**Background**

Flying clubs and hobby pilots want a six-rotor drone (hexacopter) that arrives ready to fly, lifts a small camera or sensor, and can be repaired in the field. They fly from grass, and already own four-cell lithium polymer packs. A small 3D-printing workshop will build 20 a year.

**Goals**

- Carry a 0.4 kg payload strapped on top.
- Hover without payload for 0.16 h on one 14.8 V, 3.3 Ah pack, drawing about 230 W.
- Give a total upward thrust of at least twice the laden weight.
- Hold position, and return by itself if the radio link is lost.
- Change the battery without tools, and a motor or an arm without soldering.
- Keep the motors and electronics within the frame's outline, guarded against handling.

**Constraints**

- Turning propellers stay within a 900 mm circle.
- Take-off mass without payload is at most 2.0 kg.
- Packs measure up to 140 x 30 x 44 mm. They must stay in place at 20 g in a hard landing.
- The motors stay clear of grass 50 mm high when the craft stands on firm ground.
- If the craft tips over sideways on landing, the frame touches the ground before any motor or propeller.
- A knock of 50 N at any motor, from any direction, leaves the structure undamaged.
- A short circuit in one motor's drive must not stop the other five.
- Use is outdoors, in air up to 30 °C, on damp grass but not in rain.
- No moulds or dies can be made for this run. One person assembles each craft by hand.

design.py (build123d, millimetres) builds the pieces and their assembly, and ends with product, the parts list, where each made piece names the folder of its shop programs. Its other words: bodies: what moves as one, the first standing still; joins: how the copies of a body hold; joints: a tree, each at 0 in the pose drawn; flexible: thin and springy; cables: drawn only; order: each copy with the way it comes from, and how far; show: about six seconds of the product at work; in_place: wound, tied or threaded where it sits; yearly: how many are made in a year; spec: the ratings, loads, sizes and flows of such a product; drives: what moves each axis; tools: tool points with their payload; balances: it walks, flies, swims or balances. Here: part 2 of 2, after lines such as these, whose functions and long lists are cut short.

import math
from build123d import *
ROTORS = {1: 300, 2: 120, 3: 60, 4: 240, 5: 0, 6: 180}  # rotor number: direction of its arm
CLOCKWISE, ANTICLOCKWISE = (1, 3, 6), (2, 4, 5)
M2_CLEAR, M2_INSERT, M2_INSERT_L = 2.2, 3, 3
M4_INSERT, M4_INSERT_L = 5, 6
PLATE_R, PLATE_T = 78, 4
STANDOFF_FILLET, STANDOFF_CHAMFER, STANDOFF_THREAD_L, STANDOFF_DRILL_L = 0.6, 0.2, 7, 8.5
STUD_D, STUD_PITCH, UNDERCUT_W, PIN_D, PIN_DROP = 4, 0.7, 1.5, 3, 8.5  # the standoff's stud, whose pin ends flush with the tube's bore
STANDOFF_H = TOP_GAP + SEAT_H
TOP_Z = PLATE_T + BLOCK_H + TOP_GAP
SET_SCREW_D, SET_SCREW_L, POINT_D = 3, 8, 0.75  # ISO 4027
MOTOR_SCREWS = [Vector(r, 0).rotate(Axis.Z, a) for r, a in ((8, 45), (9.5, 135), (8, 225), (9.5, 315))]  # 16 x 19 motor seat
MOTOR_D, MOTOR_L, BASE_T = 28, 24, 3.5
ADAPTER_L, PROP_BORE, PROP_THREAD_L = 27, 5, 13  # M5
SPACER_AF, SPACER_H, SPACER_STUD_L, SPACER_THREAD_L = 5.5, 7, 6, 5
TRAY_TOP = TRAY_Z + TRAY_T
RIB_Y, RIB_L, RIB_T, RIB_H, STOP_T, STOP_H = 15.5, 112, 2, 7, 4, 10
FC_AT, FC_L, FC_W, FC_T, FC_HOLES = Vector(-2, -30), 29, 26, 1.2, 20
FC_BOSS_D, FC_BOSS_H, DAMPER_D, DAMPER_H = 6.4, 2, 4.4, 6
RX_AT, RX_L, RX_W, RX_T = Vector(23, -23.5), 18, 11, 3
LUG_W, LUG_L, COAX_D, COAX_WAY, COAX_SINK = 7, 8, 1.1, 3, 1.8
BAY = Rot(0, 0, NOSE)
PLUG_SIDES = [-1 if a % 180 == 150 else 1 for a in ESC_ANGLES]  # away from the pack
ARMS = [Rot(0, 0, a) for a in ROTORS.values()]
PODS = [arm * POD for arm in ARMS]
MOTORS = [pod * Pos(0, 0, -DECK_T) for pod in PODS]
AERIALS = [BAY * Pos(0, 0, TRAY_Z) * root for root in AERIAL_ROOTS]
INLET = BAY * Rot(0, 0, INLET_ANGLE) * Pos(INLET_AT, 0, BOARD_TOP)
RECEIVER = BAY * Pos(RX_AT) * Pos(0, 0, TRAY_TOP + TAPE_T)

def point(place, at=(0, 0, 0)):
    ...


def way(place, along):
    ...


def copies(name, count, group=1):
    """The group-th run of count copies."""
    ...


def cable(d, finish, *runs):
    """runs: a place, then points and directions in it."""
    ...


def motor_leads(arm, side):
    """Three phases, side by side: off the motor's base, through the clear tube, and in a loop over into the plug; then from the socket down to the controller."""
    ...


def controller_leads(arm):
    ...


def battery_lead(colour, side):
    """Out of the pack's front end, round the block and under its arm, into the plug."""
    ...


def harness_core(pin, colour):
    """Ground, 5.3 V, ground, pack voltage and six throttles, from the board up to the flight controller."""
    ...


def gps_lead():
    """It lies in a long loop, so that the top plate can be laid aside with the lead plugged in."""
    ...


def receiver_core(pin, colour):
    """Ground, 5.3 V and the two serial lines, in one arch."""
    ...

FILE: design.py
def aerial_leads():
    """The near one goes straight to its lug; the far one passes under the flight controller, and through the tray under the pack."""
    far, near = ((at, ((0, 0, 0), (0, 0, 1))) for at in AERIALS)
    floor, low = TRAY_TOP + COAX_D, TRAY_TOP - COAX_SINK + 0.6
    return [cable(COAX_D, "grey plastic", (RECEIVER, ((RX_L / 2 - 2, -3, RX_T + 1.4), (-1, -0.3, 0)), ((-2.5, -9.5, 2.5), (0, -1, -0.2))), near),
            cable(COAX_D, "grey plastic", (RECEIVER, ((2 - RX_L / 2, -3, RX_T + 1.4), (-1, -0.3, -0.2))),
                  (BAY, ((FC_AT.X + 7, FC_AT.Y + 1, floor + 1), (-1, 0, -0.3)), ((FC_AT.X, -RIB_Y - 4, low), (0, 1, 0)), ((FC_AT.X, RIB_Y + 3, low), (0, 1, 0)), ((-10, 27, floor + 1), (-1, 0.7, 0.1))), far)]


def arm_steps(n):
    pod = PODS[n - 1]
    up, down, inward = (way(pod, v) for v in ((0, 0, 1), (0, 0, -1), (-1, 0, 0)))
    motor = [f"Motor {part}-{n}" for part in ("stator", "winding", "rotor")] + copies("Motor bearing outer ring", 2, n) + copies("Motor bearing inner ring", 2, n)
    return [{"group": f"arm {n}", "steps": [
                {"put": [f"Motor pod-{n}"]},
                {"put": [f"Pod insert-{n}"], "from": up, "travel": 10},
                {"put": [f"Arm tube-{n}"], "from": inward, "travel": 30},
                {"put": [f"Set screw-{n}"], "from": up, "travel": 12},
                {"group": f"block {n}", "steps": [
                    {"put": [f"Arm block-{n}"]},
                    {"put": copies("Block insert", 2, n), "from": BELOW, "travel": 10},
                    {"put": [f"Standoff insert-{n}"], "from": ABOVE, "travel": 10}]},
                {"put": [f"@block {n}"], "from": inward, "travel": 30},
                {"put": [f"Standoff-{n}"], "from": ABOVE, "travel": 12},
                {"put": motor, "from": down, "travel": 45},
                {"put": copies("Motor screw", 4, n), "from": up, "travel": 12}]},
            {"put": [f"@arm {n}"], "from": ABOVE, "travel": 25},
            {"put": copies("Block screw", 2, n), "from": BELOW, "travel": 15}]


def rotor_steps(n):
    up = way(PODS[n - 1], (0, 0, 1))
    return [{"put": [f"Propeller adapter-{n}", f"Propeller driver-{n}"], "from": up, "travel": 15},
            *[{"put": [name], "from": up, "travel": 22} for name in (PROPELLERS[n], f"Prop washer-{n}", f"Prop lock nut-{n}")]]


PROPELLERS = {n: f"Propeller {hand}-{k + 1}" for hand, rotors in (("CW", CLOCKWISE), ("CCW", ANTICLOCKWISE)) for k, n in enumerate(rotors)}
BLUE, ANODISED = "#1668dc plastic", "#1668dc anodised aluminium"
MOTOR = "brushless outrunner motor 2312 850 KV 14.8 V 14.5 A, sensorless, plain 4 mm shaft through its base"
ADAPTER = "collet propeller adapter for a 4 mm shaft, M5"
ABOVE, BELOW = [0, 0, 1], [0, 0, -1]
THRUST = 9.3  # newtons a rotor at 14.5 A
TOP_SPEED = 850 * 16.8 * 6  # degrees a second on a full pack, without a propeller

product = {
    "name": "Hexacopter drone",
    "yearly": 20,
    "balances": True,
    "pieces": {
        "Bottom plate": {"folder": "bottom_plate", "material": "PETG", "finish": BLUE},
        "Top plate": {"folder": "top_plate", "material": "PETG", "finish": BLUE},
        "Arm block": {"folder": "arm_block", "material": "PETG", "finish": BLUE},
        "Motor pod": {"folder": "motor_pod", "material": "ASA", "finish": BLUE},  # bears the motor's heat
        "Battery tray": {"folder": "battery_tray", "material": "PETG", "finish": BLUE},
        "Arm tube": {"folder": "arm_tube", "material": "aluminium 6061-T6", "finish": ANODISED},
        "Standoff": {"folder": "standoff", "material": "aluminium 6061-T6", "finish": ANODISED, "threads": [
            {"male": False, "d": 3, "pitch": 0.5, "from": [0, 0, STANDOFF_H], "to": [0, 0, STANDOFF_H - STANDOFF_THREAD_L]},
            {"male": True, "d": STUD_D, "pitch": STUD_PITCH, "from": [0, 0, -UNDERCUT_W], "to": [0, 0, -M4_INSERT_L]}]},
        "Distribution board": {"folder": "distribution_board", "material": "FR4", "finish": "blue"},
        "Tray liner": {"folder": "tray_liner", "material": "PET", "finish": "black plastic"},
        "Battery pad": {"folder": "battery_pad", "material": "foam", "finish": "black foam"},
        "Motor stator": {"bought": MOTOR, "material": "steel", "finish": "dark grey paint", "grams": 20, "threads": [
            {"male": False, "d": 3, "pitch": 0.5, "from": [at.X, at.Y, 0], "to": [at.X, at.Y, -BASE_T]} for at in MOTOR_SCREWS]},
        "Motor winding": {"bought": MOTOR, "material": "copper", "finish": "copper", "grams": 11},
        "Motor rotor": {"bought": MOTOR, "material": "steel", "finish": "#12458f paint", "grams": 24},
        "Motor bearing outer ring": {"bought": MOTOR, "material": "steel", "finish": "steel", "grams": 0.7},
        "Motor bearing inner ring": {"bought": MOTOR, "material": "steel", "finish": "steel", "grams": 0.3},
        "Propeller adapter": {"bought": ADAPTER, "material": "aluminium 7075-T6", "finish": ANODISED, "grams": 1.7, "threads": [
            {"male": True, "d": PROP_BORE, "pitch": 0.8, "from": [0, 0, ADAPTER_L - PROP_THREAD_L], "to": [0, 0, ADAPTER_L]}]},
        "Propeller driver": {"bought": ADAPTER, "material": "aluminium 7075-T6", "finish": ANODISED, "grams": 3},
        "Propeller CW": {"bought": "propeller 10 x 4.5 inch, clockwise, bore 5", "material": "PC", "finish": "clear", "grams": 11},
        "Propeller CCW": {"bought": "propeller 10 x 4.5 inch, anticlockwise, bore 5", "material": "PC", "finish": "clear", "grams": 11},
        "Speed controller": {"bought": "brushless speed controller (ESC) 30 A 4S", "finish": "#12305c plastic", "grams": 8},
        "Controller socket": {"bought": "MT30-F three-pole socket 30 A peak", "material": "PA6", "finish": "black plastic", "grams": 1.5},  # 15 A lasting
        "Motor plug": {"bought": "MT30-M three-pole plug 30 A peak", "material": "PA6", "finish": "black plastic", "grams": 1.5},
        "Battery": {"bought": "LiPo battery 4S 14.8 V 3.3 Ah 35C with balance socket", "finish": "#0c1c40 plastic", "grams": 340},
        "Battery plug": {"bought": "XT90-S anti-spark plug 90 A peak", "material": "PA6", "finish": "black plastic", "grams": 8},  # 45 A lasting
        "Battery socket": {"bought": "XT90PW-M board socket 90 A peak", "material": "PA6", "finish": "black plastic", "grams": 8},
        "Harness socket": {"bought": "JST SH 10-way socket BM10B with its plug", "material": "PA6", "finish": "black plastic", "grams": 0.4},
        "Flight controller": {"bought": "flight controller 20 x 20 with IMU and barometer, 5 V 1 W", "finish": "#12305c plastic", "grams": 6},
        # It has no compass, which the motors' currents would mislead anywhere in the hub: the heading comes from the gyroscopes and the GPS track
        "GPS unit": {"bought": "GPS module 5 V 0.2 W", "finish": "dark grey plastic", "grams": 8},
        "Receiver": {"bought": "2.4 GHz diversity receiver with telemetry 5 V 0.5 W", "finish": "black plastic", "grams": 1.5},
        "Aerial": {"bought": "2.4 GHz sleeve dipole aerial 3 x 70 with U.FL lead", "material": "PVC", "finish": BLUE, "grams": 1},
        "Damping post": {"bought": "rubber damping post M2 x 6, male and female", "finish": "black rubber", "grams": 0.4, "threads": [
            {"male": True, "d": 2, "pitch": 0.4, "from": [0, 0, 0], "to": [0, 0, -M2_INSERT_L]}, {"male": False, "d": 2, "pitch": 0.4, "from": [0, 0, DAMPER_H], "to": [0, 0, DAMPER_H - 3.6]}]},
        "Controller tape": {"bought": "double-sided foam tape 25 x 11 x 1", "material": "foam", "finish": "black foam", "grams": 0.1},
        "GPS tape": {"bought": "double-sided foam tape 16 x 16 x 1", "material": "foam", "finish": "black foam", "grams": 0.1},
        "Receiver tape": {"bought": "double-sided foam tape 16 x 9 x 1", "material": "foam", "finish": "black foam", "grams": 0.1},
        "Cable tie": {"bought": "cable tie 2.5 x 100", "material": "PA6", "finish": "black plastic", "grams": 0.2, "flexible": True},
        "Socket tie": {"bought": "cable tie 2.5 x 100", "material": "PA6", "finish": "black plastic", "grams": 0.2, "flexible": True},
        "Battery strap": {"bought": "hook-and-loop cinch strap 10 x 150, with eye and buckle", "material": "PA6", "finish": "#1668dc fabric", "grams": 2, "flexible": True},
        "Spacer": {"bought": "hexagon spacer M3 x 7, male and female, with nylon patch", "material": "stainless steel 303", "finish": "steel", "grams": 1.5, "threads": [
            {"male": True, "d": 3, "pitch": 0.5, "from": [0, 0, 0], "to": [0, 0, -SPACER_STUD_L]},
            {"male": False, "d": 3, "pitch": 0.5, "from": [0, 0, SPACER_H], "to": [0, 0, SPACER_H - SPACER_THREAD_L]}]},
        "Block insert": {"bought": "INSERT M3x5"},
        "Standoff insert": {"bought": "INSERT M4x6"},
        "Pod insert": {"bought": "INSERT M3x5"},
        "Floor insert": {"bought": "INSERT M3x5"},
        "Tray insert": {"bought": "INSERT M2x3"},
        # Screws that have no lock nut are locked by a patch: liquid thread locker crazes the plastics
        "Block screw": {"bought": "ISO10642 M3x10 with nylon patch"},
        "Tray screw": {"bought": "ISO10642 M3x6 with nylon patch"},
        "Top plate screw": {"bought": "flanged button screw M3 x 8, ISO 7380-2, with nylon patch", "material": "steel", "finish": "blackened steel", "grams": 0.7, "threads": [
            {"male": True, "d": 3, "pitch": 0.5, "from": [0, 0, 0], "to": [0, 0, -8]}]},
        "Motor screw": {"bought": "flanged button screw M3 x 6, ISO 7380-2, with nylon patch", "material": "steel", "finish": "blackened steel", "grams": 0.6, "threads": [
            {"male": True, "d": 3, "pitch": 0.5, "from": [0, 0, 0], "to": [0, 0, -6]}]},
        "Board screw": {"bought": "ISO7380 M3x6 with nylon patch"},
        "Flight controller screw": {"bought": "ISO7045 M2x4 with nylon patch"},
        "Set screw": {"bought": "cone point set screw M3 x 8, ISO 4027, with nylon patch", "material": "steel", "finish": "blackened steel", "grams": 0.3, "threads": [
            {"male": True, "d": SET_SCREW_D, "pitch": 0.5, "from": [0, 0, SET_SCREW_L], "to": [0, 0, (SET_SCREW_D - POINT_D) / 2]}]},
        "Prop lock nut": {"bought": "ISO7040 M5"},
        "Prop washer": {"bought": "propeller washer 5.3 x 15 x 2", "material": "aluminium 6061-T6", "finish": ANODISED, "grams": 0.8},
    },
    "bodies": {"frame": ["Bottom plate-1"], **{
        f"rotor {n}": [f"Motor rotor-{n}", *copies("Motor bearing inner ring", 2, n), f"Propeller adapter-{n}", f"Propeller driver-{n}", PROPELLERS[n], f"Prop washer-{n}", f"Prop lock nut-{n}"] for n in ROTORS}},
    "joints": [{"name": f"rotor {n}", "type": "hinge", "on": "frame", "moves": f"rotor {n}", "at": point(MOTORS[n - 1]), "axis": way(PODS[n - 1], (0, 0, 1))} for n in ROTORS],
    # The peak torque is that of 14.5 A; the lasting torque and the payload are estimates. The payload is strapped on through the ring holes, clear of the GPS patch
    "drives": [{"joint": f"rotor {n}", "by": [f"Motor stator-{n}", f"Motor rotor-{n}"], "rated": 0.12, "peak": 0.16, "speed": TOP_SPEED} for n in ROTORS],
    "tools": [{"on": "Top plate-1", "at": [0, 0, TOP_Z + PLATE_T], "payload_kg": 0.4}],
    "joins": [
        # The inserts are knurled and melted in; the bores are drawn as printed
        *[[insert, f"Arm block-{n}", "press"] for n in ROTORS for insert in copies("Block insert", 2, n)],
        *[[f"{insert}-{n}", f"{piece}-{n}", "press"] for n in ROTORS for insert, piece in (("Standoff insert", "Arm block"), ("Pod insert", "Motor pod"))],
        *[[insert, "Bottom plate-1", "press"] for insert in copies("Floor insert", 5)],
        *[[insert, "Battery tray-1", "press"] for insert in copies("Tray insert", 4)],
        # The tube is bonded into both sockets with toughened epoxy, against their shoulders; the standoff's pin and the set screw lock it as well
        *[[f"Arm tube-{n}", f"{piece}-{n}", "glue"] for n in ROTORS for piece in ("Arm block", "Motor pod")],
        *[[f"Propeller adapter-{n}", f"Motor rotor-{n}", "clamp"] for n in ROTORS],
        *[[f"Controller tape-{n}", other, "glue"] for n in ROTORS for other in ("Distribution board-1", f"Speed controller-{n}")],
        *[[name, f"Speed controller-{n}", "tie"] for n in ROTORS for name in copies("Cable tie", 2, n)],
        *[[f"Socket tie-{n}", f"{piece}-{n}", "tie"] for n in ROTORS for piece in ("Controller socket", "Arm block")],
        # Plugs hold by their sprung contacts, and a hand pulls them
        *[[f"Motor plug-{n}", f"Controller socket-{n}", "press"] for n in ROTORS], ["Battery plug-1", "Battery socket-1", "press"],
        ["Battery socket-1", "Distribution board-1", "solder"], ["Harness socket-1", "Distribution board-1", "solder"],
        ["Battery pad-1", "Top plate-1", "glue"], *[[aerial, "Battery tray-1", "glue"] for aerial in copies("Aerial", 2)],
        # Liner and tapes are self-adhesive
        ["Tray liner-1", "Battery tray-1", "glue"],
        ["GPS tape-1", "Top plate-1", "glue"], ["GPS tape-1", "GPS unit-1", "glue"], ["Receiver tape-1", "Battery tray-1", "glue"], ["Receiver tape-1", "Receiver-1", "glue"],
        # The strap closes by its hooks, and is peeled open to change the pack
        ["Battery strap-1", "Battery tray-1", "tie"]],
    # Battery rail: the pack, 14.8 V (16.8 full), 115 A; its two 12 AWG leads and the XT90 bring it to the board's planes, 16 A in hover, 87 A in bursts.
    #   Pulling the XT90 is the only switch; the transmitter disarms the drives. There are no brakes, encoders or fans.
    #   Each branch has its own fuse, so that a short stops one rotor and not all six; the common lead, surge diode and capacitors have none.
    #   The pack has no protection board: the flight controller lands the craft at 14 V, and the pack is then unplugged and charged outside it.
    # Motors 1 to 6, 14.5 A each: fuse F1 to F6 (25 A), two 18 AWG leads to speed controller 1 to 6 (30 A), three 20 AWG phases to an MT30 and on through the arm.
    # 5.3 V rail: fuse F7 (1 A) and the board's step-down converter (3 A), 0.5 A through the ten-way harness to the flight controller.
    #   The harness also carries the six throttle signals and the divided pack voltage; a white lead takes each signal on to its controller.
    # GPS (UART, 40 mA) and receiver (UART, 100 mA): 5.3 V from the flight controller, each on its own lead; a coaxial lead goes to each aerial.
    "cables": [
        *[lead for arm, side in zip(ARMS, PLUG_SIDES) for lead in motor_leads(arm, side) + controller_leads(arm)],
        battery_lead("red rubber", 1), battery_lead("black rubber", -1),
        *[harness_core(pin, colour) for pin, colour in enumerate(("black", "red", "black", "yellow", *["blue"] * 6))],
        gps_lead(), *aerial_leads(),
        *[receiver_core(pin, colour) for pin, colour in enumerate(("black", "red", "yellow", "white"))]],
    # Each arm cures in a jig that holds the deck square to the block's foot, and its standoff is set in the same epoxy.
    # A motor's plug is then passed through pod and tube, and the motor follows; the pack comes with its plug
    # The hub is built on a ring stand, open below. Torques: 0.15 N m above the patch's drag on M3 screws, 0.5 on standoffs, 1.5 on propeller nuts.
    # A motor comes out by its plug and four screws. With the top plate off, an arm lifts off by its plug, its tie and two screws;
    # tray and board lift out with the arms in place, once the sockets' ties are cut and the motor plugs are pushed back into their tubes.
    "order": [
        {"put": ["Bottom plate-1"]},
        {"put": copies("Floor insert", 5), "from": ABOVE, "travel": 10},
        {"group": "power board", "steps": [
            {"put": ["Distribution board-1"]},
            {"put": ["Battery socket-1", "Harness socket-1", *copies("Controller tape", 6)], "from": ABOVE, "travel": 15},
            {"put": copies("Speed controller", 6), "from": ABOVE, "travel": 15},
            {"put": copies("Cable tie", 12), "in_place": "tied"}]},
        {"put": ["@power board"], "from": ABOVE, "travel": 15},
        {"put": [*copies("Board screw", 2), *copies("Spacer", 3)], "from": ABOVE, "travel": 20},
        *[step for n in ROTORS for step in arm_steps(n)],
        {"put": copies("Controller socket", 6), "from": ABOVE, "travel": 45},
        {"put": copies("Socket tie", 6), "in_place": "tied"},
        {"put": copies("Motor plug", 6), "from": ABOVE, "travel": 40},
        {"group": "tray", "steps": [
            {"put": ["Battery tray-1"]},
            {"put": copies("Tray insert", 4), "from": ABOVE, "travel": 35},
            {"put": copies("Damping post", 4), "from": ABOVE, "travel": 35},
            {"put": ["Flight controller-1", "Receiver tape-1"], "from": ABOVE, "travel": 20},
            {"put": [*copies("Flight controller screw", 4), "Receiver-1"], "from": ABOVE, "travel": 20},
            *[{"put": [name], "from": way(at, (0, 0, 1)), "travel": 20} for name, at in zip(copies("Aerial", 2), AERIALS)]]},
        {"put": ["@tray"], "from": ABOVE, "travel": 55},
        {"put": copies("Tray screw", 3), "from": ABOVE, "travel": 60},
        {"put": ["Tray liner-1"], "from": ABOVE, "travel": 50},
        {"group": "lid", "steps": [
            {"put": ["Top plate-1"]},
            {"put": ["Battery pad-1", "GPS tape-1"], "from": BELOW, "travel": 10},
            {"put": ["GPS unit-1"], "from": BELOW, "travel": 10}]},
        {"put": ["@lid"], "from": ABOVE, "travel": 15},
        {"put": copies("Top plate screw", 6), "from": ABOVE, "travel": 12},
        *[step for n in ROTORS for step in rotor_steps(n)],
        {"put": ["Battery-1"], "from": way(BAY, (1, 0, 0)), "travel": 150},
        {"put": ["Battery strap-1"], "in_place": "tied"},
        {"put": ["Battery plug-1"], "from": way(INLET, (1, 0, 0)), "travel": 25}],
    "show": [{"move": {f"rotor {n}": -cw if n in CLOCKWISE else ccw for n in ROTORS}, "seconds": seconds, "steady": steady}
             for cw, ccw, seconds, steady in ((360, 360, 1.5, False), (2160, 2160, 2.5, True), (3240, 3960, 2, True))],
    "spec": {"grams": 1700, "volts": 14.8, "watts": 230, "run_hours": 0.16, "use": "outdoor",
             "loads": [{"on": f"Motor stator-{n}", "newtons": THRUST, "way": way(PODS[n - 1], (0, 0, 1)), "at": point(MOTORS[n - 1])} for n in ROTORS]},
}
